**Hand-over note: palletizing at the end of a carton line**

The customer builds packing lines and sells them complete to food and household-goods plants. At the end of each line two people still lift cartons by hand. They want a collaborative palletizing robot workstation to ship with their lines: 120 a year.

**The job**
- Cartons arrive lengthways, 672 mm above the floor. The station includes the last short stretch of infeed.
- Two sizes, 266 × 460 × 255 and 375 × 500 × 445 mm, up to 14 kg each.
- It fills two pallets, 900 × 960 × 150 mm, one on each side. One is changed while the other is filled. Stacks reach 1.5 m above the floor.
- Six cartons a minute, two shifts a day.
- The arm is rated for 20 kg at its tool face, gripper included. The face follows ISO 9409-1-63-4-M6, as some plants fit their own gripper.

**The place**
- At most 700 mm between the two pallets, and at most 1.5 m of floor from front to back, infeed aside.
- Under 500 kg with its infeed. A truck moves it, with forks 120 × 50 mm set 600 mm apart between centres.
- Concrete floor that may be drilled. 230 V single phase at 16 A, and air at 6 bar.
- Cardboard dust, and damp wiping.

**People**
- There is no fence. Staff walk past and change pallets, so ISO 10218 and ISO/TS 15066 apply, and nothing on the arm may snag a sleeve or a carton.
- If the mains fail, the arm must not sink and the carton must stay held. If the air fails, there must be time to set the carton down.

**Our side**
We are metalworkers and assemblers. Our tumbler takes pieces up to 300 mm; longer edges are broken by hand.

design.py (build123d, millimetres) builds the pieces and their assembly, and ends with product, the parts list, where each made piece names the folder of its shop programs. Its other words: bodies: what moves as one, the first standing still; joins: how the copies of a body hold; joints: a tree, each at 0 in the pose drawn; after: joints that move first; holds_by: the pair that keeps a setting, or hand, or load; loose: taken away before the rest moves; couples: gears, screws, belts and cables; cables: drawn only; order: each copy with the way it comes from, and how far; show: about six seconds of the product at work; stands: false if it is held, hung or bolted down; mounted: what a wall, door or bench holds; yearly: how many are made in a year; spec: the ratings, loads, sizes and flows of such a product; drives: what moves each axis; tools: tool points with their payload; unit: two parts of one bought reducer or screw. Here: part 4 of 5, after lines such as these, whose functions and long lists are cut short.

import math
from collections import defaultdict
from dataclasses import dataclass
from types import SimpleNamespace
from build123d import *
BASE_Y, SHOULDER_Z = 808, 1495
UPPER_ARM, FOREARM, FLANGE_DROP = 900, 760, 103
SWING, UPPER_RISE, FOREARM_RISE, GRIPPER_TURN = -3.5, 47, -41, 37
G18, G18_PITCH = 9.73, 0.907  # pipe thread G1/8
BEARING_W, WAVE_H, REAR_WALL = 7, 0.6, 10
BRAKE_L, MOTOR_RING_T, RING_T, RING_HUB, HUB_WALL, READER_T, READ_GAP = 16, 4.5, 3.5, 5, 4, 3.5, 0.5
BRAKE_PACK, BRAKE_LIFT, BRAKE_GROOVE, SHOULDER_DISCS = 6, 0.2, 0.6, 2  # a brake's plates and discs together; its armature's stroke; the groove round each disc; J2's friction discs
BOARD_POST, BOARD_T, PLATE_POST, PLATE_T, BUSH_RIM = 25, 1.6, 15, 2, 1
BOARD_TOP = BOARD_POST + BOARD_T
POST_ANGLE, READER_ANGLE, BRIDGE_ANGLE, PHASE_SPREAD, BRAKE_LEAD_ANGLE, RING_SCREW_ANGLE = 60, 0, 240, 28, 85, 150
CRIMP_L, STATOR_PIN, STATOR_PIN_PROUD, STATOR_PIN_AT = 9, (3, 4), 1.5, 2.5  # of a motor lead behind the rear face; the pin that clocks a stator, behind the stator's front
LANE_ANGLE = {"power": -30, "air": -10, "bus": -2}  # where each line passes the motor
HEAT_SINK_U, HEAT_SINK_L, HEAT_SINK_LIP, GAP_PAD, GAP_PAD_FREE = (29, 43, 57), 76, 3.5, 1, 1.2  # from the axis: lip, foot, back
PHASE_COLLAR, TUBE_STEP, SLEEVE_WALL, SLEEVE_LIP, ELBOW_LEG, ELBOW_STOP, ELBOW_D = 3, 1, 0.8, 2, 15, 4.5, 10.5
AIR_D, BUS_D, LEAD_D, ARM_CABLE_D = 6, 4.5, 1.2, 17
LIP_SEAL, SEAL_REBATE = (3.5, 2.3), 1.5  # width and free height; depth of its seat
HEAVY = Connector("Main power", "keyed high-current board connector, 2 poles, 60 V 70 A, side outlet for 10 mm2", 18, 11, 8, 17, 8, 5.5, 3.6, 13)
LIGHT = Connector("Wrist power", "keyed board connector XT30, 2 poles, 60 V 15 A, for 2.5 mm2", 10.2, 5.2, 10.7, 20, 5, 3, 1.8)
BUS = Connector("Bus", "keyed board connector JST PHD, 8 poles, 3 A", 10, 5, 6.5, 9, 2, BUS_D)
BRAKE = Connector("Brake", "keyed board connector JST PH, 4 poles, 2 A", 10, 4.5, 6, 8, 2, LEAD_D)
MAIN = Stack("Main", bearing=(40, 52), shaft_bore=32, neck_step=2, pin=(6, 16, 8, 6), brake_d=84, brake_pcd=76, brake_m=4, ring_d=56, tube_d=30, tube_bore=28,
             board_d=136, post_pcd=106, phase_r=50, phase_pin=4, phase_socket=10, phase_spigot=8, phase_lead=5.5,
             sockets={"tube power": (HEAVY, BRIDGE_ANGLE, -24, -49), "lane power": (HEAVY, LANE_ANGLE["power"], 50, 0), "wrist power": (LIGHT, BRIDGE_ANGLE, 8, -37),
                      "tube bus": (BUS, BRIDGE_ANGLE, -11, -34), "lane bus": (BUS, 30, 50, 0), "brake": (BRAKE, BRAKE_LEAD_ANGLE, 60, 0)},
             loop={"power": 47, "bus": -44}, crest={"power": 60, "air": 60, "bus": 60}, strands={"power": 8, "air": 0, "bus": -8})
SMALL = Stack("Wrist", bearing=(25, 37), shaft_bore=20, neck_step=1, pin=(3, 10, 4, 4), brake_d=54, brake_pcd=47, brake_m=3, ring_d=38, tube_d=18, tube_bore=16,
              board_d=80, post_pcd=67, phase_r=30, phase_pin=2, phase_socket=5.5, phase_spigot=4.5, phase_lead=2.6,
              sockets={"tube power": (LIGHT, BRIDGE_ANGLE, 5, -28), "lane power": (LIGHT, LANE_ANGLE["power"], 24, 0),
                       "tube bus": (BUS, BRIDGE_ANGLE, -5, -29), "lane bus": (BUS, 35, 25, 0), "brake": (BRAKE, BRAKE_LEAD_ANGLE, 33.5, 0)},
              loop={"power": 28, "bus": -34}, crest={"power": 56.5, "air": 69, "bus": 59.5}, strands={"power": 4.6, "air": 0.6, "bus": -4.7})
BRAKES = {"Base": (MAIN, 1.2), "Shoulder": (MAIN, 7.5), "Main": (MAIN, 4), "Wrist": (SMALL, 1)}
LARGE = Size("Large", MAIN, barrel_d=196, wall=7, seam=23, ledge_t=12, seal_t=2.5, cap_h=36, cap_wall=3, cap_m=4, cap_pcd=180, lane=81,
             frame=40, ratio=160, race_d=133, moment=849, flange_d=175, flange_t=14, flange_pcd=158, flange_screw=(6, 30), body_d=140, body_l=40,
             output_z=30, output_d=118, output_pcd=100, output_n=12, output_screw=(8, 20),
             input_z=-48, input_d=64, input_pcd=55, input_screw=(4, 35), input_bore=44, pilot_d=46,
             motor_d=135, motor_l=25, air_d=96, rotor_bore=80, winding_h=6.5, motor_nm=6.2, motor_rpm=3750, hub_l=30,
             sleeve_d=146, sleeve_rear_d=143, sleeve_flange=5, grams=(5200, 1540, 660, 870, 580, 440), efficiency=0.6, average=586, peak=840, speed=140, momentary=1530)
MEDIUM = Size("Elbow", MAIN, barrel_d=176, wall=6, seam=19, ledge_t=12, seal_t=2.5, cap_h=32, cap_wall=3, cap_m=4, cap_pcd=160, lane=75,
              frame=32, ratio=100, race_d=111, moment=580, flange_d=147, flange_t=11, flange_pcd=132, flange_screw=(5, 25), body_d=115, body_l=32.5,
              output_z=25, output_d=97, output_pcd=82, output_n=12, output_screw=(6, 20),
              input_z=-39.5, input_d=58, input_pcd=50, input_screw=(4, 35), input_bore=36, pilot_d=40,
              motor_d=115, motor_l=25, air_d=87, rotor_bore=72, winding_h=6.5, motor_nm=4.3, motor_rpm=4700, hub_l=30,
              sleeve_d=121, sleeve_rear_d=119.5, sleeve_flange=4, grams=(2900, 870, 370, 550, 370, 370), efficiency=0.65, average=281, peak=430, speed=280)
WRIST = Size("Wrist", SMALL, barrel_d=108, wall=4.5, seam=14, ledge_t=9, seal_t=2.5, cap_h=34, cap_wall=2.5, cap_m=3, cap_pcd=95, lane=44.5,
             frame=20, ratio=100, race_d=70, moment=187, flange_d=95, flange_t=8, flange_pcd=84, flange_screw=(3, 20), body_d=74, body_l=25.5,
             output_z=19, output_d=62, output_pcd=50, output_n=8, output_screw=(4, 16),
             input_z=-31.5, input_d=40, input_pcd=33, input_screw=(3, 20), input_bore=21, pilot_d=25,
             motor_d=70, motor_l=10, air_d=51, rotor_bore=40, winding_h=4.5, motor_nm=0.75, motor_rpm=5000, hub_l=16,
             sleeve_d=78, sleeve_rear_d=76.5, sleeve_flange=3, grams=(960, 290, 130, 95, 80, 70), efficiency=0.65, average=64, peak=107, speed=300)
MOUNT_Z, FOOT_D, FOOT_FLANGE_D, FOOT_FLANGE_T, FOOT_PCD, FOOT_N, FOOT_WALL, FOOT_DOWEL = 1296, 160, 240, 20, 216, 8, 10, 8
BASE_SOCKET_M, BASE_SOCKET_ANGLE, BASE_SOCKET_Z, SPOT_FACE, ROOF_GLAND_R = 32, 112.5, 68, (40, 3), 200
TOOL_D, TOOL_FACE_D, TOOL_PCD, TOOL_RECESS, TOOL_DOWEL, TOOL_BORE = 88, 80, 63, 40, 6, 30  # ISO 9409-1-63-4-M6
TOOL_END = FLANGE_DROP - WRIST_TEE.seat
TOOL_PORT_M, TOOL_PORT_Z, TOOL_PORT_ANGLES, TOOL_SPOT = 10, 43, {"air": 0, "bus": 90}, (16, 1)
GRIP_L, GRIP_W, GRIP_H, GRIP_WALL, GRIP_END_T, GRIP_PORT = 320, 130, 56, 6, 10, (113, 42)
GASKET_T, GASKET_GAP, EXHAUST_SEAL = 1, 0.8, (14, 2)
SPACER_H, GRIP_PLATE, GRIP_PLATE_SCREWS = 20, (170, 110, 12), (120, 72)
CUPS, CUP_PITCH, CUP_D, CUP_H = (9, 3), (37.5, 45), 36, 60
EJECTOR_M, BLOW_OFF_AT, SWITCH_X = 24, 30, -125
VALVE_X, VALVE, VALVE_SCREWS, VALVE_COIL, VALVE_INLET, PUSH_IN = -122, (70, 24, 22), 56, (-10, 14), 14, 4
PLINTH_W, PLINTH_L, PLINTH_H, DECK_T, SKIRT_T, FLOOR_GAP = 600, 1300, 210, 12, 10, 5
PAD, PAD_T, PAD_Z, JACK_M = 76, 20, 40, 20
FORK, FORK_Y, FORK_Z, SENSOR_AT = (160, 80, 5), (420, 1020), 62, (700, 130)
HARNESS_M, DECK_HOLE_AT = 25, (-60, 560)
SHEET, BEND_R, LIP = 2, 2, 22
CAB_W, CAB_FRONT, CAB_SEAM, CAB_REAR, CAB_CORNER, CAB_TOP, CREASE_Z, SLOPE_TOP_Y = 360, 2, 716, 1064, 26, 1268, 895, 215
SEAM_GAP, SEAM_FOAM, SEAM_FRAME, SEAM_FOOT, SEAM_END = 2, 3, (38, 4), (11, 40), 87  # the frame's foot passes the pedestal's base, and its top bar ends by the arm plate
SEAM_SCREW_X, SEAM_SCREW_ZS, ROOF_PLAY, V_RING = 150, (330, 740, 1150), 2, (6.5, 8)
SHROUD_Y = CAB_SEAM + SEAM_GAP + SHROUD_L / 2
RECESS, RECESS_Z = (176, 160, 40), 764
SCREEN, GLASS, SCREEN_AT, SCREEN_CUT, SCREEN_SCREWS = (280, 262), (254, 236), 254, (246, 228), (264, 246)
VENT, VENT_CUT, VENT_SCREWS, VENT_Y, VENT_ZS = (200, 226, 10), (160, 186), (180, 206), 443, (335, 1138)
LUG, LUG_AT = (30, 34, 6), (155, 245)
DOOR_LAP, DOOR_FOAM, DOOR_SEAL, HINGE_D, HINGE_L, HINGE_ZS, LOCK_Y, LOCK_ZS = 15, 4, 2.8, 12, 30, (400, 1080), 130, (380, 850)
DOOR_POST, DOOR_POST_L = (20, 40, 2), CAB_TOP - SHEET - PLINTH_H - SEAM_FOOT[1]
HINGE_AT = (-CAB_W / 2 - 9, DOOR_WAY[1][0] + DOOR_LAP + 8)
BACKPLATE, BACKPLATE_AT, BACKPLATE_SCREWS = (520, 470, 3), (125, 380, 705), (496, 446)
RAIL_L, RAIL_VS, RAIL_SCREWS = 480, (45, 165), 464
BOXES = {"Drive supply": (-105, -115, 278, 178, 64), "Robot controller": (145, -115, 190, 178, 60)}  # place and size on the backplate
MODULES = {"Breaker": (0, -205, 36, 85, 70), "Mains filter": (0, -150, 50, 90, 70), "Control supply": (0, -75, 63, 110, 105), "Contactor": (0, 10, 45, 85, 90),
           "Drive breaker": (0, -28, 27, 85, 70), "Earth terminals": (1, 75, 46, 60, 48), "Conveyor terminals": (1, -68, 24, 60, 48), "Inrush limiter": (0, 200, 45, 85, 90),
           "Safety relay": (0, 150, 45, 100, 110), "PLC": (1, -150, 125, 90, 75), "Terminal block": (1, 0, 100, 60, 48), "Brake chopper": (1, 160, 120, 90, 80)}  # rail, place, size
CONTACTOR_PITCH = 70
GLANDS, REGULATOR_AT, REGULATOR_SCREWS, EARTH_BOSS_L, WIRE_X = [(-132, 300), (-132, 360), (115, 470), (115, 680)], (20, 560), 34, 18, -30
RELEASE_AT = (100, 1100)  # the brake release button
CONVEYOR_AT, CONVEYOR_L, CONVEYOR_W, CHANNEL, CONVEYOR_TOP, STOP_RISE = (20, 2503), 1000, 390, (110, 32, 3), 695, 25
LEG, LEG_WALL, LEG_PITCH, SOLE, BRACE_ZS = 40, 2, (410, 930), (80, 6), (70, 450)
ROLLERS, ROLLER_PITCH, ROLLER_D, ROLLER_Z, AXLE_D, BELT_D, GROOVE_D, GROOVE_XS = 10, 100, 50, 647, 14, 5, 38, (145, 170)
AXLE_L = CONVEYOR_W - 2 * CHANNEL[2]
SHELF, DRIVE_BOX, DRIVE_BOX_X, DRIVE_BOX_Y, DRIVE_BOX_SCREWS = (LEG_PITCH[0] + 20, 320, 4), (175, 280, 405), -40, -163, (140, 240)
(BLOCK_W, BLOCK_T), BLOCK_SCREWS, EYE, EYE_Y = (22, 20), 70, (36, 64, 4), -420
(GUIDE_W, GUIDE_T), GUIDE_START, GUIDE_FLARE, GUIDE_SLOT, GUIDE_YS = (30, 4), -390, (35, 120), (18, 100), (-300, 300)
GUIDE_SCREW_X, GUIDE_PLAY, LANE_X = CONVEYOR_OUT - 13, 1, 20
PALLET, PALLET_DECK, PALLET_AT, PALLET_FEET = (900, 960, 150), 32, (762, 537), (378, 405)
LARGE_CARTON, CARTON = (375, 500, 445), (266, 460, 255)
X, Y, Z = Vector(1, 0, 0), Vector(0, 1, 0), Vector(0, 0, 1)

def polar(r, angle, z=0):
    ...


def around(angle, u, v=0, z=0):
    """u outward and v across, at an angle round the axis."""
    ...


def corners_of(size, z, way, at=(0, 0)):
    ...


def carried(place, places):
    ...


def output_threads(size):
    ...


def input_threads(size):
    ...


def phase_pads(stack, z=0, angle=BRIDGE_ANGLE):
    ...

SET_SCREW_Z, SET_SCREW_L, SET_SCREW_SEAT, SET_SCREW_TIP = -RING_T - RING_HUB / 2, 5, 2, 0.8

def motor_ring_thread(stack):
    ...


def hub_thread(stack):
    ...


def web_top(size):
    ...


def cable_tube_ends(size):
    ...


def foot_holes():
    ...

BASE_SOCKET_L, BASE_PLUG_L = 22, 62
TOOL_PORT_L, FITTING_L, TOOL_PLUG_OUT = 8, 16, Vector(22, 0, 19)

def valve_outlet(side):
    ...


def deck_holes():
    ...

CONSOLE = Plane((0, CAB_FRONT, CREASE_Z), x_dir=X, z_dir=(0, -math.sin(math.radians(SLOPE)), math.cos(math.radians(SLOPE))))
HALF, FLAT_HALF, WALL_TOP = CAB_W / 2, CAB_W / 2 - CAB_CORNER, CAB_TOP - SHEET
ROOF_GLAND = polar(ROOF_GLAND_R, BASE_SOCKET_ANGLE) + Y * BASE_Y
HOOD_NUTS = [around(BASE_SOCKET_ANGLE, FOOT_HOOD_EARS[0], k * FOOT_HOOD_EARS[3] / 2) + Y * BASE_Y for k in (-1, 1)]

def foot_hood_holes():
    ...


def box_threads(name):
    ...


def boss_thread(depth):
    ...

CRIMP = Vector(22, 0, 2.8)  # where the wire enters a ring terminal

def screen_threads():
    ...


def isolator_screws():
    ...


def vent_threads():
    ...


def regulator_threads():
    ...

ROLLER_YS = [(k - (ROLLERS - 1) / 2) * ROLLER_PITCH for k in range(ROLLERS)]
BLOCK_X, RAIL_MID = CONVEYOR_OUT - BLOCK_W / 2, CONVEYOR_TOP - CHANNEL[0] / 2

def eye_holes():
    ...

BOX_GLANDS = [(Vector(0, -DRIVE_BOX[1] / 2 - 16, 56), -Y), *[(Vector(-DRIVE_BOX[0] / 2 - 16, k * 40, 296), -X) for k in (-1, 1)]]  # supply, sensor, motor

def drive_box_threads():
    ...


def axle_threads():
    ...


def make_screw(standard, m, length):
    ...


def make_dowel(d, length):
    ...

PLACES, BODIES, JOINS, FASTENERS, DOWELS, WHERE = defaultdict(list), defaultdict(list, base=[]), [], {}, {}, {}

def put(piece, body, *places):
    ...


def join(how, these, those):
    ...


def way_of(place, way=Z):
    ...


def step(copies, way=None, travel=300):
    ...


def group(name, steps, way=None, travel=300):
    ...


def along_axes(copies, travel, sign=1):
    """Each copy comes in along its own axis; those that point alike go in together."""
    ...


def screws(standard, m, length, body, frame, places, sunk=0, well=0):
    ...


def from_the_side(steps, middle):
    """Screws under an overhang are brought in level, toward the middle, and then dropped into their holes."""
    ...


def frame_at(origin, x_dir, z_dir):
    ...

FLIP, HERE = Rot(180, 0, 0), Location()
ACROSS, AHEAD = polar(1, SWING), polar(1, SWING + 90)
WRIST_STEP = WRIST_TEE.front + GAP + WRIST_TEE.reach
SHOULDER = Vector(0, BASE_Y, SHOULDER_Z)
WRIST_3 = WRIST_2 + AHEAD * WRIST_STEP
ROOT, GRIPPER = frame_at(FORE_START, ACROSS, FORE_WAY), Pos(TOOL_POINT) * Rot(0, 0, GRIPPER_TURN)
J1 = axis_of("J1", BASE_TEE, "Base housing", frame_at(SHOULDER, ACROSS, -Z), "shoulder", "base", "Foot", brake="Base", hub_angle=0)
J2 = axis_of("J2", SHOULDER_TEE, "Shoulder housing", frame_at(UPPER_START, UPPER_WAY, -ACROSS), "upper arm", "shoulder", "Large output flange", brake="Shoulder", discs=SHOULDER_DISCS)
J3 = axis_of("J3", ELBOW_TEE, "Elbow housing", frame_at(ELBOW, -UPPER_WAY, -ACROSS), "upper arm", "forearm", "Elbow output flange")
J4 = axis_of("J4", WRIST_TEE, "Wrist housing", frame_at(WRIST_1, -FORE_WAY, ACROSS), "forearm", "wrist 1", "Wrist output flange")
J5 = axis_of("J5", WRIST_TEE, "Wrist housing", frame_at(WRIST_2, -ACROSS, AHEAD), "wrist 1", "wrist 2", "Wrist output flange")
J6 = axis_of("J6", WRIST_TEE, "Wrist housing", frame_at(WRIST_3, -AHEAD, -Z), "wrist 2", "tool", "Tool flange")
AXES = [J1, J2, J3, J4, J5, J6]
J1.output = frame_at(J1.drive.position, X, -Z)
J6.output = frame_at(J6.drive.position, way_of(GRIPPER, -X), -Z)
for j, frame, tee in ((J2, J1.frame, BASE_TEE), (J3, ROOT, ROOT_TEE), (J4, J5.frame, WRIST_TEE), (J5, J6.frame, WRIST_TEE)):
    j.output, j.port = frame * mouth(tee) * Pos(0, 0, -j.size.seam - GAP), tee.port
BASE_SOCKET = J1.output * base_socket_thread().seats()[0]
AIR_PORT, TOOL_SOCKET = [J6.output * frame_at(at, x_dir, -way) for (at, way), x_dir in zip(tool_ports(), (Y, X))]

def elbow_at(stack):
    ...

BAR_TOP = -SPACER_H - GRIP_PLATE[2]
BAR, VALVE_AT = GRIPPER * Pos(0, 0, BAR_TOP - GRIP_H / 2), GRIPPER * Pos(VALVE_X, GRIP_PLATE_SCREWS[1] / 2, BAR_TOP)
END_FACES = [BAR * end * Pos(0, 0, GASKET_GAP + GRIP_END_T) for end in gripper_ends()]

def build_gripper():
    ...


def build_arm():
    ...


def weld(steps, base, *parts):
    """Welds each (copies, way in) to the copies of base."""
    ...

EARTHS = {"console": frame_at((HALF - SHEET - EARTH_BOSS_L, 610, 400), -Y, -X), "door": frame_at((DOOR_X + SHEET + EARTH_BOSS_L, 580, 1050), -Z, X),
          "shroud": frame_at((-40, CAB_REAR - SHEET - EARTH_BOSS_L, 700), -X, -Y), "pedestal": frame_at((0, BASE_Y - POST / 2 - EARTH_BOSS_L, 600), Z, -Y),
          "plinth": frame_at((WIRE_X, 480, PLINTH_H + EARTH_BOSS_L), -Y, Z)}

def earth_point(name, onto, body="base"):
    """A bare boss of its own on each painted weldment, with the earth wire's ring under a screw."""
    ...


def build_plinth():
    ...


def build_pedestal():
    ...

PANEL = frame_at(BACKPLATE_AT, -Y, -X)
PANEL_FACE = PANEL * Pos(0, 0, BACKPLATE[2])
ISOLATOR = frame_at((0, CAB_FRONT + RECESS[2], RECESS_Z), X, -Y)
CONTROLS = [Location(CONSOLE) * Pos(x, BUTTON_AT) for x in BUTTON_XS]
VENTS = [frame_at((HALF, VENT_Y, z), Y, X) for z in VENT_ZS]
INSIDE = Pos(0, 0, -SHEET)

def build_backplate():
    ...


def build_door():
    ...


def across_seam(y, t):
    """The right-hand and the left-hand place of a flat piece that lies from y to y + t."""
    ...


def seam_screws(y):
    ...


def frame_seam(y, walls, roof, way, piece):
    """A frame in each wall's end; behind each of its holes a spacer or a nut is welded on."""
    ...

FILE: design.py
def build_console():
    front, right, left, top = [put(f"Console {piece}", "base", HERE) for piece in ("front", "right side", "left side", "top")]
    bosses = put("Weld boss", "base", *[PANEL * Pos(at) for at, _ in corners_of(BACKPLATE_SCREWS, 0, Z)])
    lugs = put("Lifting lug", "base", *[frame_at((k * LUG_AT[0], LUG_AT[1], CAB_TOP), X, -Y) for k in (-1, 1)])
    steps = weld(step(front), front, (put("Recess tray", "base", ISOLATOR), Y), (right, X), (left, -X))
    steps = weld(weld(steps, right, (bosses, -X)), front + right + left, (top, Z))
    steps = weld(weld(steps, top, (lugs, Z)), left, (put("Hinge pin", "base", *[Pos(*HINGE_AT, z) for z in HINGE_ZS]), -X)) + earth_point("console", right)
    post = put("Door post", "base", Pos(SHEET + DOOR_POST[0] / 2 - HALF, CAB_SEAM - SEAM_FRAME[1] - DOOR_POST[1] / 2, WALL_TOP - DOOR_POST_L))
    (frames, framing), gaskets = frame_seam(CAB_SEAM - SEAM_FRAME[1], right + left, top, Y, "Seam spacer"), put("Seam gasket", "base", *across_seam(CAB_SEAM, SEAM_FOAM))
    join("weld", post, frames[1:])
    JOINS.extend([gasket, frame, "glue"] for gasket, frame in zip(gaskets, frames))
    steps = weld(steps, left + top, (post, Y)) + framing + step(gaskets, Y, 30)
    screen, out = Location(CONSOLE) * Pos(0, SCREEN_AT), CONSOLE.z_dir
    display = put("Touchscreen", "base", screen) + put("Touchscreen glass", "base", screen * Pos(0, 0, 6.5))
    stop, handle = put("Stop collar", "base", CONTROLS[1]) + put("Stop head", "stop", CONTROLS[1]), put("Isolator plate", "base", ISOLATOR) + put("Isolator knob", "isolator", ISOLATOR)
    join("glue", display[:1], display[1:])
    steps += step(display, out, 70) + screws("ISO4762", 4, 6, "base", screen * INSIDE, screen_threads().places)
    steps += step(put("Key switch", "base", CONTROLS[0]), out, 50) + step(stop, out, 50)
    steps += step(put("Push button", "base", *CONTROLS[2:]), out, 50) + step(put("Key contacts", "base", CONTROLS[0] * INSIDE) + put("Stop contacts", "base", CONTROLS[1] * INSIDE), -out, 40)
    steps += step(put("Panel nut", "base", *[at * INSIDE * FLIP for at in CONTROLS[2:]]), -out, 50)
    steps += step(handle, -Y, 80) + step(put("Isolator body", "base", ISOLATOR * INSIDE), Y, 40) + screws("ISO4762", 3, 12, "base", ISOLATOR * INSIDE, isolator_screws())
    for piece, at in zip(("Filter fan", "Outlet filter"), VENTS):
        steps += step(put(piece, "base", at), X, 80) + screws("ISO4762", 4, 10, "base", at * INSIDE, vent_threads().places)
    return steps + build_backplate() + build_door()


def back_wall(x, z):
    return frame_at((x, CAB_REAR, z), -X, Y)


ROOF_GLAND_AT = Pos(ROOF_GLAND + Z * CAB_TOP)


def build_shroud():
    back, roof = put("Shroud back", "base", HERE), put("Shroud roof", "base", HERE)
    sides = put("Shroud side", "base", *[Pos(0, SHROUD_Y) * Rot(0, 0, turn) for turn in (0, 180)])
    steps = weld(weld(step(back), back, (sides, -Y)), back + sides, (roof, Z)) + earth_point("shroud", back)
    steps = weld(steps, roof, (put("Weld nut", "base", *[Pos(at + Z * WALL_TOP) * FLIP for at in HOOD_NUTS]), -Z))
    steps += frame_seam(CAB_SEAM + SEAM_GAP, sides, roof, -Y, "Weld nut")[1]
    steps += step(put("Cable gland", "base", *[back_wall(*at) for at in GLANDS]), Y, 30) + step(put("Gland nut", "base", *[back_wall(*at) * INSIDE * FLIP for at in GLANDS]), -Y, 30)
    steps += step(put("Arm cable gland", "base", ROOF_GLAND_AT), Z, 30) + step(put("Arm gland nut", "base", ROOF_GLAND_AT * INSIDE * FLIP), -Z, 30)
    steps += step(put("Brake release button", "base", back_wall(*RELEASE_AT)), Y, 50) + step(put("Panel nut", "base", back_wall(*RELEASE_AT) * INSIDE * FLIP), -Y, 50)
    return steps + step(put("Filter regulator", "base", back_wall(*REGULATOR_AT)), Y, 30) + screws("ISO4762", 6, 12, "base", back_wall(*REGULATOR_AT) * INSIDE, regulator_threads().places)


def close_cabinet():
    """The shroud is lowered clear of the gasket, and drawn onto it by screws that are reached through the doorway, with the door lifted off its pins."""
    steps, collar = [{"group": "shroud", "steps": build_shroud()}, {"put": ["@shroud"], "path": [Y * 1.5, Z * 1200]}], put("V-ring", "base", Pos(0, BASE_Y, CAB_TOP))
    door_off = {name: [-300, 0, 24] for body in ("door", "lock 1", "lock 2") for name in BODIES[body]}
    for s in screws("ISO4762", 6, 16, "base", HERE, seam_screws(CAB_SEAM - SEAM_FRAME[1])):
        steps += [{"put": [name], "path": [Y * -55, X * (-120 - WHERE[name].position.X), Y * -60, X * -120], "aside": door_off} for name in s["put"]]
    join("press", collar, ["Arm plate-1"])
    return steps + screws("ISO7380", 6, 12, "base", Pos(0, 0, PLINTH_H - DECK_T), deck_holes()[0].places, -SHEET) + step(collar, Z, 50)


def cover_foot():
    """With the arm plugged in, the hood is pushed over plug and cable from behind."""
    at = frame_at((0, BASE_Y, CAB_TOP), polar(1, BASE_SOCKET_ANGLE), Z)
    steps = [{"put": put("Foot hood", "base", at), "path": [Z * 2, polar(300, BASE_SOCKET_ANGLE)]}]
    return steps + screws("ISO7380", 6, 12, "base", at, foot_hood_holes().places)


PLUG = frame_at((GLANDS[0][0], PLINTH_L + 230, 26), -X, Y)
CONVEYOR = Pos(*CONVEYOR_AT)
ROLLER_AT = [CONVEYOR * frame_at((0, y, ROLLER_Z), Y, X) for y in ROLLER_YS]
SHELF_Z = BRACE_ZS[0] + LEG / 2
DRIVE_BOX_AT = CONVEYOR * Pos(DRIVE_BOX_X, DRIVE_BOX_Y, SHELF_Z)
EYE_AT = CONVEYOR * frame_at((-CONVEYOR_W / 2 - 12, EYE_Y, CONVEYOR_TOP + EYE[1] / 2), Y, X)


def build_conveyor():
    spots = [at for at, _ in corners_of(LEG_PITCH, 0, Z)]
    legs, soles = [put(piece, "base", *[CONVEYOR * Pos(at + Z * z) for at in spots]) for piece, z in (("Conveyor leg", SOLE[1]), ("Leg sole", 0))]
    rails = put("Conveyor rail", "base", CONVEYOR * Rot(0, 0, 180), CONVEYOR)
    steps, low = step(legs), []
    for a, b in ((0, 2), (1, 3), (0, 1), (2, 3)):
        way = (spots[b] - spots[a]).normalized()
        braces = put("Cross brace" if b - a == 2 else "Side brace", "base", *[CONVEYOR * frame_at(spots[a] + way * LEG / 2 + Z * z, Z, way) for z in BRACE_ZS[:b - a]])
        steps, low = weld(steps, [legs[a], legs[b]], (braces, way.cross(Z) * (1 if way.cross(Z).dot(spots[a]) > 0 else -1))), low + braces[:1]
    steps = weld(steps, low[2:], (put("Conveyor shelf", "base", CONVEYOR * Pos(0, DRIVE_BOX_Y, SHELF_Z)), Z))
    for k, leg in enumerate(legs):
        steps = weld(steps, [leg], ([soles[k]], -Z))
    ends = [CONVEYOR * frame_at((0, k * CONVEYOR_L / 2, RAIL_MID), X * -k, Y * k) for k in (-1, 1)]
    for k, rail in enumerate(rails):
        blocks = put("Corner block", "base", *[end * Pos((2 * k - 1) * (1 - 2 * e) * BLOCK_X, 0, -BLOCK_T) for e, end in enumerate(ends)])
        steps = weld(weld(steps, legs[2 * k:2 * k + 2], ([rail], Z)), [rail], (blocks, X * (2 * k - 1)))
    steps = weld(steps, rails[:1], (put("Sensor bracket", "base", EYE_AT), Z))
    steps += step(put("Conveyor drive box", "base", DRIVE_BOX_AT * Pos(0, 0, SHELF[2])), Z, 700) + screws("ISO4762", 6, 12, "base", DRIVE_BOX_AT, drive_box_threads().places)
    for k, at in enumerate(ROLLER_AT, 1):
        kind = "Motor roller" if k == ROLLERS else "Roller"
        steps += step(put(kind, f"roller {k}", at) + put(f"{kind} axle", "base", at), Z, 100)
    belts = put("Roller belt", "base", *[at * Pos(ROLLER_PITCH / 2, 0, GROOVE_XS[k % 2]) for k, at in enumerate(ROLLER_AT[:-1])])
    steps += [{"put": belts, "in_place": "threaded"}]
    steps += screws("ISO4762", 8, 16, "base", HERE, [p for at in ROLLER_AT for p in carried(at, axle_threads().places)], -CHANNEL[2])
    steps += along_axes(put("Conveyor end", "base", ends[0]), 50) + screws("ISO7380", 8, 16, "base", ends[0], corners_of((2 * BLOCK_X, BLOCK_SCREWS), CHANNEL[2], -Z))
    steps += step(put("Side guide", "base", *[CONVEYOR * frame_at((LANE_X + k * (CARTON[0] / 2 + GUIDE_PLAY), 0, CONVEYOR_TOP + GUIDE_T * (k < 0)), X * k, Z * k) for k in (-1, 1)]), Z, 50)
    for k in (-1, 1):
        clamps = [(Vector(k * GUIDE_SCREW_X, y, CONVEYOR_TOP), -Z) for y in GUIDE_YS]
        nuts = put("Guide nut", "base", *[CONVEYOR * Pos(at - Z * CHANNEL[2]) * FLIP for at, _ in clamps])
        steps += screws("ISO4762", 6, 16, "base", CONVEYOR, clamps, -GUIDE_T) + [{"put": nuts, "path": [Z * -20, X * 60 * k]}]
    return steps + along_axes(put("Sensor", "base", EYE_AT * Pos(eye_holes()[0].places[0][0])), 70)


PICK = Vector(CONVEYOR_AT[0] + LANE_X, CONVEYOR_AT[1] - CONVEYOR_L / 2 + CARTON[1] / 2 + 2, ROLLER_Z + ROLLER_D / 2)
RIGHT_ROW, LEFT_ROW = Vector(780, 785, PALLET[2]), Vector(-773, 389, PALLET[2])


def build_load():
    left, right = [put("Pallet", body, Pos(k * PALLET_AT[0], PALLET_AT[1]))[0] for k, body in ((-1, "left pallet"), (1, "right pallet"))]
    row = put("Carton", "right pallet", *[Pos(RIGHT_ROW + X * k * (CARTON[0] + 2)) for k in (-1, 0, 1)])
    layers = [put("Large carton", "left pallet", *[Pos(LEFT_ROW + Vector(k * (LARGE_CARTON[0] + 2) / 2, 0, layer * LARGE_CARTON[2])) for k in (-1, 1)]) for layer in (0, 1)]
    waiting = put("Carton", "carton", Pos(PICK))
    join("rests", row, [right])
    join("rests", layers[0], [left])
    JOINS.extend([a, b, "rests"] for a, b in zip(layers[1], layers[0]))
    return step([left], -X) + step([right], X) + step(row, Z) + step(layers[0], Z) + step(layers[1], Z, 500) + step(waiting, Z, 250)


ORDER = (group("plinth", build_plinth()) + build_pedestal() + group("console", build_console(), Z, 1200) + close_cabinet()
         + group("arm", build_arm(), Z) + from_the_side(screws("ISO4762", 12, 40, "base", J1.output, foot_holes()[1].places), SHOULDER) + build_gripper()
         + along_axes(put("Base plug", "base", BASE_SOCKET), 30) + cover_foot() + group("conveyor", build_conveyor(), Y) + step(put("Mains plug", "base", PLUG), Z) + build_load())


def copies(piece, shape):
    return [place * shape for place in PLACES[piece]]


def fasteners(piece):
    return copies(piece, make_screw(*FASTENERS[piece]))


def dowel_copies(piece):
    return copies(piece, make_dowel(*DOWELS[piece]))


# ---- Cables and air
LINES = {"plus": ("power", 1, "red plastic"), "minus": ("power", -1, "black plastic"), "bus": ("bus", 0, "violet plastic"), "air": ("air", 0, "blue plastic")}  # kind, side in its plug, finish


def cable(d, finish, corners):
    """Runs from corner to corner, each (body, point), round bends of three diameters and a little more."""
    radius, points = 3 * d + 0.5, [p for _, p in corners]
    ways = [(b - a).normalized() for a, b in zip(points, points[1:])]
    through = [[corners[0][0], points[0], ways[0]]]
    for (body, p), before, after in zip(corners[1:], ways, ways[1:]):
        half = math.radians(before.get_angle(after)) / 2
        if half < 0.1:
            through.append([body, p, (before + after).normalized()])
            continue
        reach, crown = radius * math.tan(half), p + (after - before).normalized() * radius * (1 / math.cos(half) - 1)
        through += [[body, p - before * reach, before], [body, crown, (before + after).normalized()], [body, p + after * reach, after]]
    return {"d": d, "finish": finish, "through": through + [[corners[-1][0], points[-1], ways[-1]]]}


def on(body, frame, *points):
    return [(body, (frame * Pos(p)).position) for p in points]


def lead_out(stack, use, line):
    """Where a line leaves its plug, and how far it lies beside the plug's middle."""
    (kind, side, _), (connector, angle, u, v) = LINES[line], stack.sockets[use]
    aside, crest = side * connector.pitch / 2, -stack.crest[kind]
    if not connector.side_outlet:
        return [around(angle, u, v + aside, z) for z in (-BOARD_TOP - connector.mated_h, crest)], aside
    level = -BOARD_TOP - connector.side_outlet
    way = [(connector.width / 2, level)] + [(12, level), (42, crest)] * use.startswith("tube")
    return [around(angle, u + run, v + aside, z) for run, z in way], aside


def lane_leg(j, line):
    """From the board, or the air elbow, past the motor to where the line turns into the branch."""
    stack, kind, lane = j.size.stack, LINES[line][0], j.size.lane
    start, aside = ([elbow_at(stack) + polar(ELBOW_STOP, LANE_ANGLE[kind])], 0) if kind == "air" else lead_out(stack, f"lane {kind}", line)
    return on(j.body, j.rear, *start, around(LANE_ANGLE[kind], lane, aside, start[-1].Z)) + on(j.body, j.frame, (lane + aside, -stack.strands[kind], -aside))


def tube_leg(j, line, front_angle=-90):
    """From the board round a service loop under the cap, and through the cable tube, where the cores lie round the air tube.

    A full turn from a straight lay draws 8 mm at most out of the loops, which can give 25 or more."""
    size, stack, kind = j.size, j.size.stack, LINES[line][0]
    if kind == "air":
        start, aside = [elbow_at(stack) + Z * ELBOW_STOP], 0
    else:
        start, aside = lead_out(stack, "wrist power" if j is J3 and kind == "power" else f"tube {kind}", line)
        far, across = stack.loop[kind] - aside, start[-1].dot(polar(1, BRIDGE_ANGLE + 90))
        start += [around(BRIDGE_ANGLE, u, v, -stack.crest[kind]) for u, v in ((far, across), (far, -aside), (stack.strands[kind], -aside))]
    front = way_of(j.drive.inverse() * j.output, polar(1, front_angle))
    twist, first, last = (math.degrees(math.atan2(front.Y, front.X)) - BRIDGE_ANGLE + 180) % 360 - 180, cable_tube_ends(size)[0] + 10, web_top(size) - 15
    lay = [around(BRIDGE_ANGLE + twist * k / 5, stack.strands[kind], -aside, first + (last - first) * k / 5) for k in range(6)]
    return on(j.body, j.rear, *start) + on(j.body, j.drive, *lay[:3]) + on(j.driven, j.drive, *lay[3:])


def spans(line):
    """The lengths of one line, from the base socket to J1 and from each joint to the next."""
    kind, side, _ = LINES[line]
    u, heavy, light = MAIN.strands[kind], -side * HEAVY.pitch / 2, -side * LIGHT.pitch / 2
    foot = [around(-BASE_SOCKET_ANGLE, r, u, BASE_SOCKET_Z + heavy) for r in (-heavy, FOOT_D / 2 - SPOT_FACE[1] - BASE_SOCKET_L)]
    middle = on("upper arm", J2.frame, (UPPER_ARM / 2, 0, 2 * u + heavy))
    return [tube_leg(J1, line, 90 - BASE_SOCKET_ANGLE) + on("base", J1.output, *foot), lane_leg(J1, line) + tube_leg(J2, line)[::-1], lane_leg(J2, line) + middle + lane_leg(J3, line)[::-1],
            tube_leg(J3, line) + on("forearm", ROOT, (light, -u, light)) + lane_leg(J4, line)[::-1],
            tube_leg(J4, line) + lane_leg(J5, line)[::-1], tube_leg(J5, line) + lane_leg(J6, line)[::-1]]


def joint_leads(j):
    """The motor's three leads run straight through the rear wall into their crimps; the brake's two and the thermistor's two go round the board's edge to their plug."""
    size, stack = j.size, j.size.stack
    winding, edge, plug, top = size.stator_z - size.winding_h - size.rear_z, stack.board_d / 2 + 3, stack.sockets["brake"][2], -BOARD_TOP - BRAKE.mated_h
    leads = [cable(stack.phase_lead, "black plastic", on(j.body, j.rear, at + Z * winding, at - Z * CRIMP_L)) for at in phase_pads(stack)]
    for k in range(4):
        start = [(stack.brake_d / 2, -10)] if k < 2 else [(stack.phase_r, winding), (stack.phase_r, -10)]
        way = start + [(edge, -10), (edge, top - 12), (plug, top - 12), (plug, top)]
        leads.append(cable(LEAD_D, "white plastic", on(j.body, j.rear, *[around(BRAKE_LEAD_ANGLE, u, (k - 1.5) * BRAKE.pitch, z) for u, z in way])))
    return leads

def terminal(name, top, shift=0):
    """From a terminal of a unit on the backplate straight out to where the wires run."""
    if name in BOXES:
        u, v, _, h, depth = BOXES[name]
    else:
        rail, u, _, h, depth = MODULES[name]
        v, depth = RAIL_VS[rail], depth - 15
    at = (PANEL_FACE * Pos(u + shift, v + (h / 2 - 11) * (1 if top else -1), depth)).position
    return on("base", HERE, at, (WIRE_X, at.Y, at.Z))


def behind(frame, depth, x=0, y=0, run=35):
    return on("base", frame, (x, y, -depth), (x, y, -depth - run))


def wire(d, finish, start, end, *by):
    return cable(d, finish, start + on("base", HERE, *by) + end[::-1])


def arm_cables():
    cables = [lead for j in AXES for lead in joint_leads(j)]
    for line, (kind, _, finish) in LINES.items():
        for k, corners in enumerate(spans(line)):
            cables.append(cable({"air": AIR_D, "bus": BUS_D, "power": (HEAVY if k < 3 else LIGHT).lead_d}[kind], finish, corners))
    for (line, angle), d in zip(TOOL_PORT_ANGLES.items(), (AIR_D, BUS_D)):
        out = on("tool", J6.output, (0, -SMALL.strands[line], TOOL_PORT_Z), polar(TOOL_D / 2 - TOOL_SPOT[1] - TOOL_PORT_L, angle, TOOL_PORT_Z))
        cables.append(cable(d, LINES[line][2], tube_leg(J6, line) + out))
    return cables


def gripper_cables():
    level, (coil_x, coil_h), black = TOOL_END - TOOL_PORT_Z - BAR_TOP, VALVE_COIL, "black plastic"
    coil = VALVE[2] + coil_h
    cables = [cable(AIR_D, black, on("tool", AIR_PORT, (0, 0, FITTING_L), (0, 0, FITTING_L + 14)) + on("tool", VALVE_AT, (VALVE_INLET, 0, level), (VALVE_INLET, 0, VALVE[2] + PUSH_IN))),
              cable(BUS_D, black, on("tool", TOOL_SOCKET, TOOL_PLUG_OUT, TOOL_PLUG_OUT + X * 85) + on("tool", VALVE_AT, (coil_x, 4, level), (coil_x, 4, coil))),
              cable(2.5, black, on("tool", GRIPPER, (SWITCH_X, 0, BAR_TOP + 26), (SWITCH_X, 0, BAR_TOP + coil + 10)) + on("tool", VALVE_AT, (coil_x, -5, coil + 10), (coil_x, -5, coil)))]
    for side, x, z in ((-1, 0, 14), (1, -BLOW_OFF_AT, FITTING_L)):  # to the ejector, and to the blow-off port
        cables.append(cable(AIR_D, black, on("tool", VALVE_AT, valve_outlet(side), valve_outlet(side) - X * 46) + on("tool", END_FACES[0], (x, 0, 36), (x, 0, z))))
    return cables


def arm_feed():
    """One hybrid cable leads from the plug on the arm's foot through the roof, and fans out in the shroud."""
    fan, (x, z) = ROOF_GLAND + Z * (CAB_TOP - 120), GLANDS[2]
    cables = [cable(ARM_CABLE_D, "grey plastic", on("base", BASE_SOCKET, (0, 0, BASE_PLUG_L)) + on("base", HERE, ROOF_GLAND + Z * BASE_SOCKET.position.Z, fan))]
    ends = {"minus": terminal("Brake chopper", True, 30), "plus": terminal("Inrush limiter", True), "bus": terminal("Robot controller", True, -70)}
    for k, (line, end) in enumerate(ends.items()):
        start, level = fan + polar(4.5, 90 * k + 180), 1040 - 20 * k
        cables.append(wire(BUS_D if line == "bus" else HEAVY.lead_d, LINES[line][2], on("base", HERE, start, (start.X, start.Y, level)), end, (-100, BASE_Y + 100, level), (-100, BASE_Y - 120, level)))
    start = fan + polar(4.5, 90)
    regulator = on("base", back_wall(*REGULATOR_AT), (-26, 0, 28), (REGULATOR_AT[0] - x, 0, 28)) + on("base", back_wall(x, z), (0, 45, 65), (0, 0, 65), (0, 0, -50))
    return cables + [wire(AIR_D, LINES["air"][2], on("base", HERE, start, (start.X, start.Y, z)), regulator)]


def cabinet_cables():
    mains, signal, (gx, gz), (hx, hy) = "black rubber", "grey plastic", GLANDS[0], DECK_HOLE_AT
    inlet = on("base", PLUG, (0, 0, 0), (0, 0, -90)) + on("base", HERE, (gx, PLINTH_L + 10, gz)) + on("base", back_wall(gx, gz), (0, 0, -60)) + on("base", HERE, (gx + 20, 620, 520), (gx, 160, RECESS_Z + 14))
    box, eye, motor = [on("base", DRIVE_BOX_AT * Pos(0, 0, SHELF[2]), at, at + way * run) for (at, way), run in zip(BOX_GLANDS, (44, 149, 119))]
    cables = [wire(10, mains, inlet, behind(ISOLATOR, 62, -12, 14, 56)[:1] + on("base", HERE, (-12, 160, RECESS_Z + 14))),
              wire(8, mains, behind(ISOLATOR, 62, 12, -14, 30), terminal("Breaker", True)[:1] + on("base", HERE, (-70, BACKPLATE_AT[1] + 205, terminal("Breaker", True)[0][1].Z)), (-70, 134, RECESS_Z - 14)),
              wire(8, mains, terminal("Breaker", False), terminal("Mains filter", True)), wire(8, mains, terminal("Mains filter", False), terminal("Drive supply", True, 20)),
              wire(6, mains, terminal("Mains filter", False, -12), terminal("Control supply", False, 15)),
              wire(HEAVY.lead_d, "red plastic", terminal("Drive supply", True, 50), terminal("Drive breaker", False)),
              wire(HEAVY.lead_d, "red plastic", terminal("Drive breaker", True), terminal("Contactor", False)),
              wire(HEAVY.lead_d, "red plastic", terminal("Contactor", True), terminal("Contactor", False, CONTACTOR_PITCH)),
              wire(HEAVY.lead_d, "red plastic", terminal("Contactor", True, CONTACTOR_PITCH), terminal("Inrush limiter", False)),
              wire(HEAVY.lead_d, "red plastic", terminal("Inrush limiter", True, 11), terminal("Brake chopper", False, -20)),
              wire(HEAVY.lead_d, "black plastic", terminal("Drive supply", True, 110), terminal("Brake chopper", False, 30)),
              wire(4, "blue plastic", terminal("Drive supply", True, 125), terminal("Terminal block", False, 15)),  # 48 V minus to 0 V, 4 mm2
              wire(4, signal, terminal("Control supply", True), terminal("Terminal block", False, -30)),
              wire(4, signal, terminal("Terminal block", False, 0), terminal("Robot controller", True, -30)),
              wire(4, signal, terminal("Terminal block", True, -30), terminal("PLC", True, 45)), wire(4, signal, terminal("Terminal block", False, 30), terminal("Safety relay", True, -5)),
              wire(4, signal, terminal("PLC", False, 45), terminal("Robot controller", True, 10)), wire(4, signal, terminal("Safety relay", False, 5), terminal("Robot controller", True, 70)),
              *[wire(3, signal, terminal("Safety relay", False, -5), terminal("Contactor", False, shift + 14)) for shift in (0, CONTACTOR_PITCH)],
              wire(4, signal, terminal("Terminal block", False, -15), terminal("Contactor", True, -16)), wire(4, signal, terminal("Contactor", False, -16), terminal("Contactor", False, CONTACTOR_PITCH - 16)),
              wire(4, signal, terminal("Contactor", True, CONTACTOR_PITCH - 16), terminal("Conveyor terminals", True, 5)), wire(4, signal, terminal("PLC", False, 20), terminal("Conveyor terminals", True, -5)),
              wire(4, signal, behind(back_wall(*RELEASE_AT), 34), terminal("Safety relay", True, 16), (RELEASE_AT[0], BASE_Y - 120, RELEASE_AT[1])),
              wire(5, "yellow plastic", behind(CONTROLS[1], 47), terminal("Safety relay", True, 5)), wire(4, signal, behind(CONTROLS[0], 47), terminal("PLC", True, 30)),
              *[wire(4, signal, behind(at, 34), terminal("PLC", True, -11 * k), (WIRE_X, 110, 900 - 5 * k)) for k, at in enumerate(CONTROLS[2:])],
              wire(6, signal, behind(Location(CONSOLE) * Pos(0, SCREEN_AT), 45, -40), terminal("PLC", True, -45)),
              wire(4, signal, behind(VENTS[0], 56, 54, 54), terminal("Terminal block", True, 30), (-50, VENT_Y + 54, 440), (-50, 350, 830))]
    for k in (-1, 1):
        sensor = on("base", HERE, (k * (PLINTH_W / 2 - 50), *SENSOR_AT), (hx + 6 * k + 90 * k, *SENSOR_AT), (hx + 6 * k, hy, SENSOR_AT[1]), (hx + 6 * k, hy, 740))
        cables.append(wire(4, signal, sensor, terminal("PLC", False, -30 + 6 * k)))
    x, z = GLANDS[3]
    gauge = on("base", back_wall(*REGULATOR_AT), (0, 20, 60), (0, 60, 60)) + on("base", back_wall(x, z), (0, 0, 60), (0, 0, BASE_Y - 120 - CAB_REAR))
    cables.append(wire(6, signal, gauge, terminal("PLC", False, -10)))
    x, z = GLANDS[1]
    cables.append(wire(8, mains, terminal("Conveyor terminals", False), box, (x + 25, 640, z), (x, BASE_Y - 20, z), (x, CAB_REAR + 100, z), (x + 60, PLINTH_L + 20, z), (x + 60, PLINTH_L + 120, 6), (-40, 1900, 6), (-40, 1950, SHELF_Z + 60)))
    cables.append(wire(4, signal, eye, behind(EYE_AT * Pos(eye_holes()[0].places[0][0]), 50, run=37)))
    return cables + [wire(5, signal, motor, behind(ROLLER_AT[-1], AXLE_L / 2 + 11, run=56))]


def earth_wires():
    """From the cord's earth to the terminals, and from there to each weldment and to the supplies' common 0 V; the door's hangs in a loop."""
    lug = lambda name, body="base", run=28: on(body, EARTHS[name], CRIMP, CRIMP + X * run)
    way = lambda k: terminal("Earth terminals", k < 4, 11 * (k % 4 - 1.5))
    ends = [(behind(ISOLATOR, 62, -14, -14, 30), (-55, 134, RECESS_Z - 14), (-55, 250, 920)), (lug("door", "door", 130), (-110, 620, 898), (-110, 620, 1050)),
            (lug("shroud", run=48), (-110, 660, 700), (-70, 450, 800)), (terminal("Terminal block", True, 44),),
            (lug("pedestal"), (WIRE_X, 620, 700)), (lug("console"), (WIRE_X, 560, 420)), (lug("plinth"), (WIRE_X, 380, 300))]
    return [wire(4, "yellow plastic", start, way(k), *by) for k, (start, *by) in enumerate(ends)]


def pose(point, turn=0, tilt=0):
    """Joint angles that set the cups on a point, with the gripper turned about the upright."""
    wrist = point + Z * (FLANGE_DROP + SPACER_H + GRIP_PLATE[2] + GRIP_H + CUP_H) - SHOULDER
    aside = (WRIST_3 - SHOULDER).dot(ACROSS)
    ahead = math.sqrt(wrist.X ** 2 + wrist.Y ** 2 - aside ** 2)
    swing = math.degrees(math.atan2(wrist.Y, wrist.X) - math.atan2(ahead, aside))
    span = math.hypot(ahead - WRIST_STEP, wrist.Z)
    rise = math.degrees(math.atan2(wrist.Z, ahead - WRIST_STEP) + math.acos((UPPER_ARM ** 2 + span ** 2 - FOREARM ** 2) / (2 * UPPER_ARM * span)))
    bend = math.degrees(math.acos((UPPER_ARM ** 2 + FOREARM ** 2 - span ** 2) / (2 * UPPER_ARM * FOREARM))) - 180
    j1, j2, j3 = (swing + 180) % 360 - 180 - SWING, rise - UPPER_RISE, bend - FOREARM_RISE + UPPER_RISE
    return {name: round(v, 1) for name, v in zip(("J1", "J2", "J3", "J4", "J5", "J6"), (j1, j2, j3, -j2 - j3, tilt, turn - GRIPPER_TURN - j1))}


def made(piece, material, finish):
    return {piece: {"folder": piece.lower().replace(" ", "_"), "material": material, "finish": finish}}


def bought(piece, name, material, finish, grams, threads=(), **more):
    return {piece: {"bought": name, "material": material, "finish": finish, "grams": grams, **({"threads": list(threads)} if threads else {}), **more}}


def thread(male, d, pitch, z0, z1):
    return {"male": male, "d": d, "pitch": pitch, "from": [0, 0, z0], "to": [0, 0, z1]}


WHITE, BLACK, BLUE, ALUMINIUM = "#f1f2f4 paint", "#17181c paint", "#3a72cf paint", "anodised aluminium"
STEEL, SHEET_STEEL, ALLOY = "mild steel S235", "steel DC01", "aluminium 6061-T6"


def joint_pieces(size):
    name, grams = size.name, size.grams
    reducer = f"strain wave reducer, high-torque hollow unit {size.frame} with crossed roller bearing, {size.ratio} to 1, average {size.average} N m, peak {size.peak} N m, tilting moment {size.moment} N m"
    reducer += f", momentary {size.momentary} N m" * bool(size.momentary)
    motor = f"frameless torque motor {size.motor_d} x {size.motor_l}, {size.motor_nm} N m, wound for {size.motor_rpm} rpm at 48 V, with keyway, thermistor and axial flying leads 150 long"
    return {**bought(f"{name} reducer housing", reducer, "alloy steel", "grey steel", grams[0]),
            **bought(f"{name} reducer output", reducer, "bearing steel", "bright steel", grams[1], output_threads(size).threads()),
            **bought(f"{name} reducer input", reducer, "alloy steel", "bright steel", grams[2], input_threads(size).threads()),
            **bought(f"{name} stator", motor, "laminated silicon steel", "steel", grams[3]), **bought(f"{name} windings", motor, "copper, potted", "copper", grams[4]),
            **bought(f"{name} rotor", motor, "steel ring with neodymium magnets", "nickel", grams[5]),
            **bought(f"{name} lip seal", f"greased axial lip seal {size.body_d} x {size.body_d + 2 * LIP_SEAL[0]:.0f} x {LIP_SEAL[1]}", "rubber NBR", "black rubber", size.body_d / 70),
            **made(f"{name} rotor shaft", "aluminium 7075-T6", "aluminium"), **made(f"{name} cartridge", ALLOY, "aluminium"), **made(f"{name} cable tube", "stainless steel 304", "stainless steel"),
            **made(f"{name} seal ring", ALLOY, "aluminium"), **made(f"{name} output flange", ALLOY, "aluminium"),
            **made(f"{name} cap", "PC-ABS", "#e9eaec plastic"), **made(f"{name} cap gasket", "foam", "light grey foam")}


def brake_pieces(name, discs=1):
    stack, torque = BRAKES[name]
    brake, weight = f"hollow-shaft spring-applied brake {torque} N m, 24 V, {stack.brake_d} x {BRAKE_L}", 1 if stack is MAIN else 0.5
    brake += f", with {discs} friction discs" * (discs > 1)
    return {**bought(f"{name} brake", brake, "steel", "blackened steel", 380 * weight), **bought(f"{name} brake disc", brake, "steel", "steel", 36 * weight ** 2 / discs)}


def connector_pieces(connector, finish, grams):
    return {**bought(f"{connector.name} socket", connector.sold_as, "PA6 with brass contacts", finish, grams), **bought(f"{connector.name} plug", connector.sold_as, "PA6 with brass contacts", finish, grams)}


def stack_pieces(stack, weight):
    name, (bore, d) = stack.name, stack.bearing
    bearing, contact = f"sealed thin section ball bearing {bore} x {d} x {BEARING_W}, clearance C4", f"{stack.phase_pin} mm, {5 * stack.phase_pin ** 2} A"
    return {**bought(f"{name} bearing outer ring", bearing, "bearing steel", "bright steel", 22 * weight), **bought(f"{name} bearing inner ring", bearing, "bearing steel", "bright steel", 12 * weight),
            **bought(f"{name} wave washer", f"bearing preload wave washer {d}, 2 high when free", "spring steel", "blackened steel", 2 * weight),
            **bought(f"{name} brake hub", f"hub with four flats for a spring-applied brake, bore {bore - stack.neck_step}", "steel", "steel", 58 * weight),
            **bought(f"{name} phase socket", f"pre-insulated crimp contact socket with a shouldered sleeve, {contact}", "brass", "yellow plastic", 8 * weight ** 2),
            **bought(f"{name} phase pin", f"solder-in contact pin, {contact}", "brass", "brass", 2 * weight ** 2),
            **bought(f"{name} edge sleeve", f"flanged cable edge sleeve for a bore of {stack.tube_bore}", "PA6", "black plastic", weight),
            **bought(f"{name} motor encoder ring", f"magnetic encoder ring {stack.ring_d}, absolute 17 bit, with set screw thread", "stainless steel", "dark grey steel", 48 * weight, motor_ring_thread(stack).threads()),
            **bought(f"{name} output encoder ring", f"magnetic encoder ring {stack.ring_d}, absolute 19 bit, with hub", "stainless steel", "dark grey steel", 62 * weight, hub_thread(stack).threads()),
            **bought(f"{name} tube bush", f"slit polymer clip bearing for 2 mm sheet, bore {stack.tube_d}", "acetal (POM)", "#d9c98a plastic", 2 * weight),
            **bought(f"{name} diamond pin", "diamond locating pin {} x {} with a shouldered head {} x {}, hardened and ground".format(*stack.pin), "steel", "bright steel", 3.6 if stack is MAIN else 0.6),
            **made(f"{name} driver board", "FR4", "green"), **made(f"{name} cable plate", "aluminium 5052-H32", "aluminium")}


def family(material, finish, *pieces):
    return {name: entry for piece in pieces for name, entry in made(piece, material, finish).items()}


PANEL_THREAD = [thread(True, 22, 1, 0, -14)]
UNITS = {"Drive supply": ("enclosed power supply 230 V to 48 V, 3000 W, 4500 W for 5 s", 4000), "Robot controller": ("robot motion controller 24 V 40 W with CAN, its 120 ohm termination, and safe inputs", 1800),
         "Breaker": ("miniature circuit breaker C16, 2-pole, 230 V, clips on a 35 mm rail", 240), "Mains filter": ("mains filter 230 V 16 A, clips on a 35 mm rail", 450),
         "Drive breaker": ("miniature circuit breaker 48 V DC 63 A, clips on a 35 mm rail", 180), "Earth terminals": ("earth terminal block, eight ways, clips on a 35 mm rail", 145),
         "Control supply": ("power supply 230 V to 24 V, 240 W, clips on a 35 mm rail", 900), "Contactor": ("DC contactor 48 V 100 A with auxiliary contacts, 24 V coil, clips on a 35 mm rail", 550),
         "Safety relay": ("two-channel safety relay 24 V with instant and delayed contacts, clips on a 35 mm rail", 320), "PLC": ("PLC 24 V, 16 inputs, 12 outputs, clips on a 35 mm rail", 420),
         "Conveyor terminals": ("terminal block 24 V, four ways, clips on a 35 mm rail", 50),
         "Inrush limiter": ("DC inrush current limiter 48 V 100 A, 4.7 ohm precharge with automatic bypass, clips on a 35 mm rail", 350),
         "Terminal block": ("distribution terminal block 24 V with fused ways and a common 0 V bar, clips on a 35 mm rail", 180), "Brake chopper": ("brake chopper 54 V with 300 W resistor, clips on a 35 mm rail", 900)}
STOP, ISOLATING, DISPLAY = "emergency stop button 22 mm, 40 mm head, twist release, two NC contacts, 24 V 6 A", "main isolator switch 230 V 25 A, 2-pole, plate 64, four-hole front mounting", "touchscreen panel 12 inch, 24 V 12 W"
KEYED = "panel key switch 22 mm, 2 positions, 24 V 6 A, with its key"
BASE_CONNECTOR = "keyed hybrid circular connector M32 with coupling nut, 2 poles of 70 A, 8 signal poles and a 6 mm air way"
TOOL_CONNECTOR = "keyed circular connector M8 with coupling nut, 8 poles, 30 V 1.5 A"
LOCK, HINGE = "quarter-turn cabinet lock 22 mm with stops", "weld-on bullet hinge 12 x 60, 30 kg a pair"
ROLLER_NAMES = {"Roller": "grooved conveyor roller 50 x 384 with ball bearings", "Motor roller": "grooved drum motor roller 50 x 384, 24 V 40 W"}

PIECES = {
    **joint_pieces(LARGE), **joint_pieces(MEDIUM), **joint_pieces(WRIST), **stack_pieces(MAIN, 1), **stack_pieces(SMALL, 0.5),
    **brake_pieces("Base"), **brake_pieces("Main"), **brake_pieces("Shoulder", SHOULDER_DISCS), **brake_pieces("Wrist"),
    "Output washer": {"bought": f"ISO7089 M{LARGE.output_screw[0]}", "material": "hardened steel, 300 HV", "finish": "zinc steel"},
    **connector_pieces(HEAVY, "black plastic", 6), **connector_pieces(LIGHT, "yellow plastic", 1), **connector_pieces(BUS, "white plastic", 0.4), **connector_pieces(BRAKE, "white plastic", 0.3),
    **made("Heat sink", ALLOY, "aluminium"), **bought("Gap pad", f"self-adhesive thermal gap pad, 3 W/m K, {GAP_PAD_FREE} thick, die-cut", "silicone", "light blue rubber", 7),
    **family("aluminium A356", WHITE, "Base housing", "Shoulder housing", "Elbow housing", "Forearm root", "Wrist housing"),
    **family(ALLOY, ALUMINIUM, "Foot", "Tube collar", "Upper arm tube", "Forearm tube", "Forearm spigot", "Tool flange", "Gripper spacer", "Gripper plate"),
    **family("rubber EPDM", "#dfe1e5 rubber", "Shoulder band", "Upper arm band", "Elbow band", "Wrist band"),
    **made("Gripper profile", "aluminium 6063-T6", ALUMINIUM), **made("Gripper end", ALLOY, BLACK), **made("Gripper gasket", "rubber NBR", "black rubber"),
    **family(STEEL, BLACK, "Plinth deck", "Plinth side", "Plinth end", "Fork tube", "Foot pad", "Deck doubler", "Pallet stop"),
    **family(STEEL, WHITE, "Pedestal base", "Pedestal tube", "Arm plate", "Gusset", "Lifting lug", "Door frame", "Door post", "Seam frame"),
    **family(SHEET_STEEL, WHITE, "Console front", "Console right side", "Console left side", "Console top", "Recess tray", "Shroud back", "Shroud roof", "Shroud side", "Door", "Foot hood"),
    **made("Door gasket", "foam", "black foam"), **made("Seam gasket", "foam", "light grey foam"), **made("Backplate", "galvanised steel DX51D", "zinc steel"),
    **bought("Weld nut", "hexagon weld nut M6, DIN 929", "steel", WHITE, 3, [thread(False, 6, 1, 0, 5)]), **bought("Seam spacer", f"plain steel washer 7 x 14 x {SEAM_GAP}", "steel", WHITE, 2),
    **bought("V-ring", "V-ring seal, type L, for a shaft of {}, {} x {} as fitted".format(FOOT_FLANGE_D, *V_RING), "rubber NBR", "black rubber", 28),
    **bought("Stator pin", "slotted spring pin ISO 8752 {} x {}".format(*STATOR_PIN), "spring steel", "blackened steel", 0.15),
    **family(STEEL, BLUE, "Conveyor leg", "Leg sole", "Conveyor rail", "Cross brace", "Side brace", "Conveyor shelf", "Corner block", "Sensor bracket", "Conveyor end", "Side guide"),
    **{piece: {"bought": f"{standard} M{m}x{length}", "finish": "blackened steel" if standard == "ISO4762" else "zinc steel"} for piece, (standard, m, length) in FASTENERS.items()},
    "Foot dowel": {"bought": "ISO2338 8x20"}, "Tool dowel": {"bought": "ISO2338 6x16"}, "Foot lock nut": {"bought": f"ISO4035 M{JACK_M}x1.5"},
    **{piece: {"bought": f"ISO2338 {d}x{length}"} for piece, (d, length) in DOWELS.items()}, **bought("Foot diamond pin", "diamond locating pin 8 x 20, hardened and ground", "steel", "bright steel", 7),
    **bought(f"Set screw M3x{SET_SCREW_L}", f"cone point set screw M3 x {SET_SCREW_L}, ISO 4027", "steel", "blackened steel", 0.2, [thread(True, 3, 0.5, 0, -SET_SCREW_L)]),
    "Guide nut": {"bought": "ISO7040 M6"}, "Rail nut": {"bought": "ISO10511 M4"}, "Exhaust O-ring": {"bought": "ORING {}x{}".format(*EXHAUST_SEAL), "material": "rubber NBR"},
    **bought("Encoder reader", "magnetic encoder read head, board mount, 3.3 V", "plastic", "black plastic", 0.5),
    **{k: v for length in (BOARD_POST, PLATE_POST) for k, v in bought(f"Standoff M3x{length}", f"brass board spacer M3 x {length} with 6 mm stud and 7 mm thread", "brass", "brass", 0.2 * length,
                                                                      [thread(True, 3, 0.5, 0, -6), thread(False, 3, 0.5, length, length - 7)]).items()},
    **bought("Slot nut", "slot nut M6, 16 x 12 x 5", "steel", "zinc steel", 6, [thread(False, 6, 1, 5, 0)]),
    **bought("Suction cup", f"bellows suction cup {CUP_D} mm, 2.5 folds, G1/8 male with hex socket, thread seal and check valve, 36 N", "rubber NBR", "#1450d2 rubber", 22, [thread(True, G18, G18_PITCH, 0, GRIP_WALL)]),
    **bought("Ejector", "multi-stage vacuum ejector cartridge with sealing ring, filter screen and non-return valve, 6 bar, 230 l/min, low feed pressure type with full vacuum from 3.5 bar", "aluminium", BLACK, 190, [thread(True, EJECTOR_M, 1.5, 0, -GRIP_END_T)]),
    **bought("Silencer", "exhaust silencer M24 x 1.5 with sealing ring", "acetal (POM)", "black plastic", 16, [thread(True, EJECTOR_M, 1.5, 0, -GRIP_END_T)]),
    **bought("Vacuum valve", "twin solenoid valve 24 V 4 W with CANopen node, 120 ohm termination and sensor input, vacuum normally open, blow-off normally closed, 6 mm push-in ports", "aluminium", "light grey plastic", 150),
    **bought("Vacuum switch", "vacuum switch 24 V, G1/8", "plastic", "black plastic", 30, [thread(True, G18, G18_PITCH, 0, -GRIP_WALL)]),
    **bought("Blow-off fitting", "push-in fitting G1/8 with sealing ring, for 6 mm tube", "brass", "nickel", 10, [thread(True, G18, G18_PITCH, 0, -TOOL_PORT_L)]),
    **bought("Port plug", "screw plug G1/8 with sealing ring", "brass", "nickel", 7, [thread(True, G18, G18_PITCH, 0, -8)]),
    **bought("Tool air port", "push-in bulkhead fitting M10 x 1, for 6 mm tube on both sides", "brass", "nickel", 11, [thread(True, TOOL_PORT_M, 1, 0, -TOOL_PORT_L)]),
    **bought("Rotary air elbow", "rotary push-in elbow with ball bearing, for 6 mm tube on both sides, 10 bar", "brass", "nickel", 12),
    **bought("Tool socket", TOOL_CONNECTOR, "brass", "nickel", 8, [thread(True, TOOL_PORT_M, 1, 0, -TOOL_PORT_L)]), **bought("Tool plug", TOOL_CONNECTOR, "PA6", "black plastic", 8),
    **bought("Base socket", BASE_CONNECTOR, "zinc", "nickel", 110, [thread(True, BASE_SOCKET_M, 1.5, 0, -9)]), **bought("Base plug", BASE_CONNECTOR, "zinc", "nickel", 190),
    **bought("Levelling foot", "hollow levelling foot M20 x 1.5 for an M10 anchor, base 64", "steel", "zinc steel", 430, [thread(True, JACK_M, 1.5, 18, 100)]),
    **bought("Sensor", "photoelectric sensor M18, 24 V", "brass", "nickel", 55, [thread(True, 18, 1, 0, -40)]),
    **{k: v for piece, (name, grams) in UNITS.items() for k, v in bought(piece, name, "steel" if piece in BOXES else "PC-ABS V0", "zinc steel" if piece in BOXES else "grey plastic", grams,
                                                                         box_threads(piece).threads() if piece in BOXES else ()).items()},
    **bought("DIN rail", f"top-hat rail 35 x 7.5 x {RAIL_L}", "steel", "zinc steel", 160), **bought("Weld boss", "tapped weld stud M6, 14 x 53", "steel", "steel", 60, boss_thread(16).threads()),
    **bought("Earth boss", "tapped weld stud M6, 14 x 18", "steel", "steel", 18, boss_thread(12.5).threads()),

    **bought("Ring terminal", "crimp ring terminal M6, 4 mm2", "copper", "tin", 2),
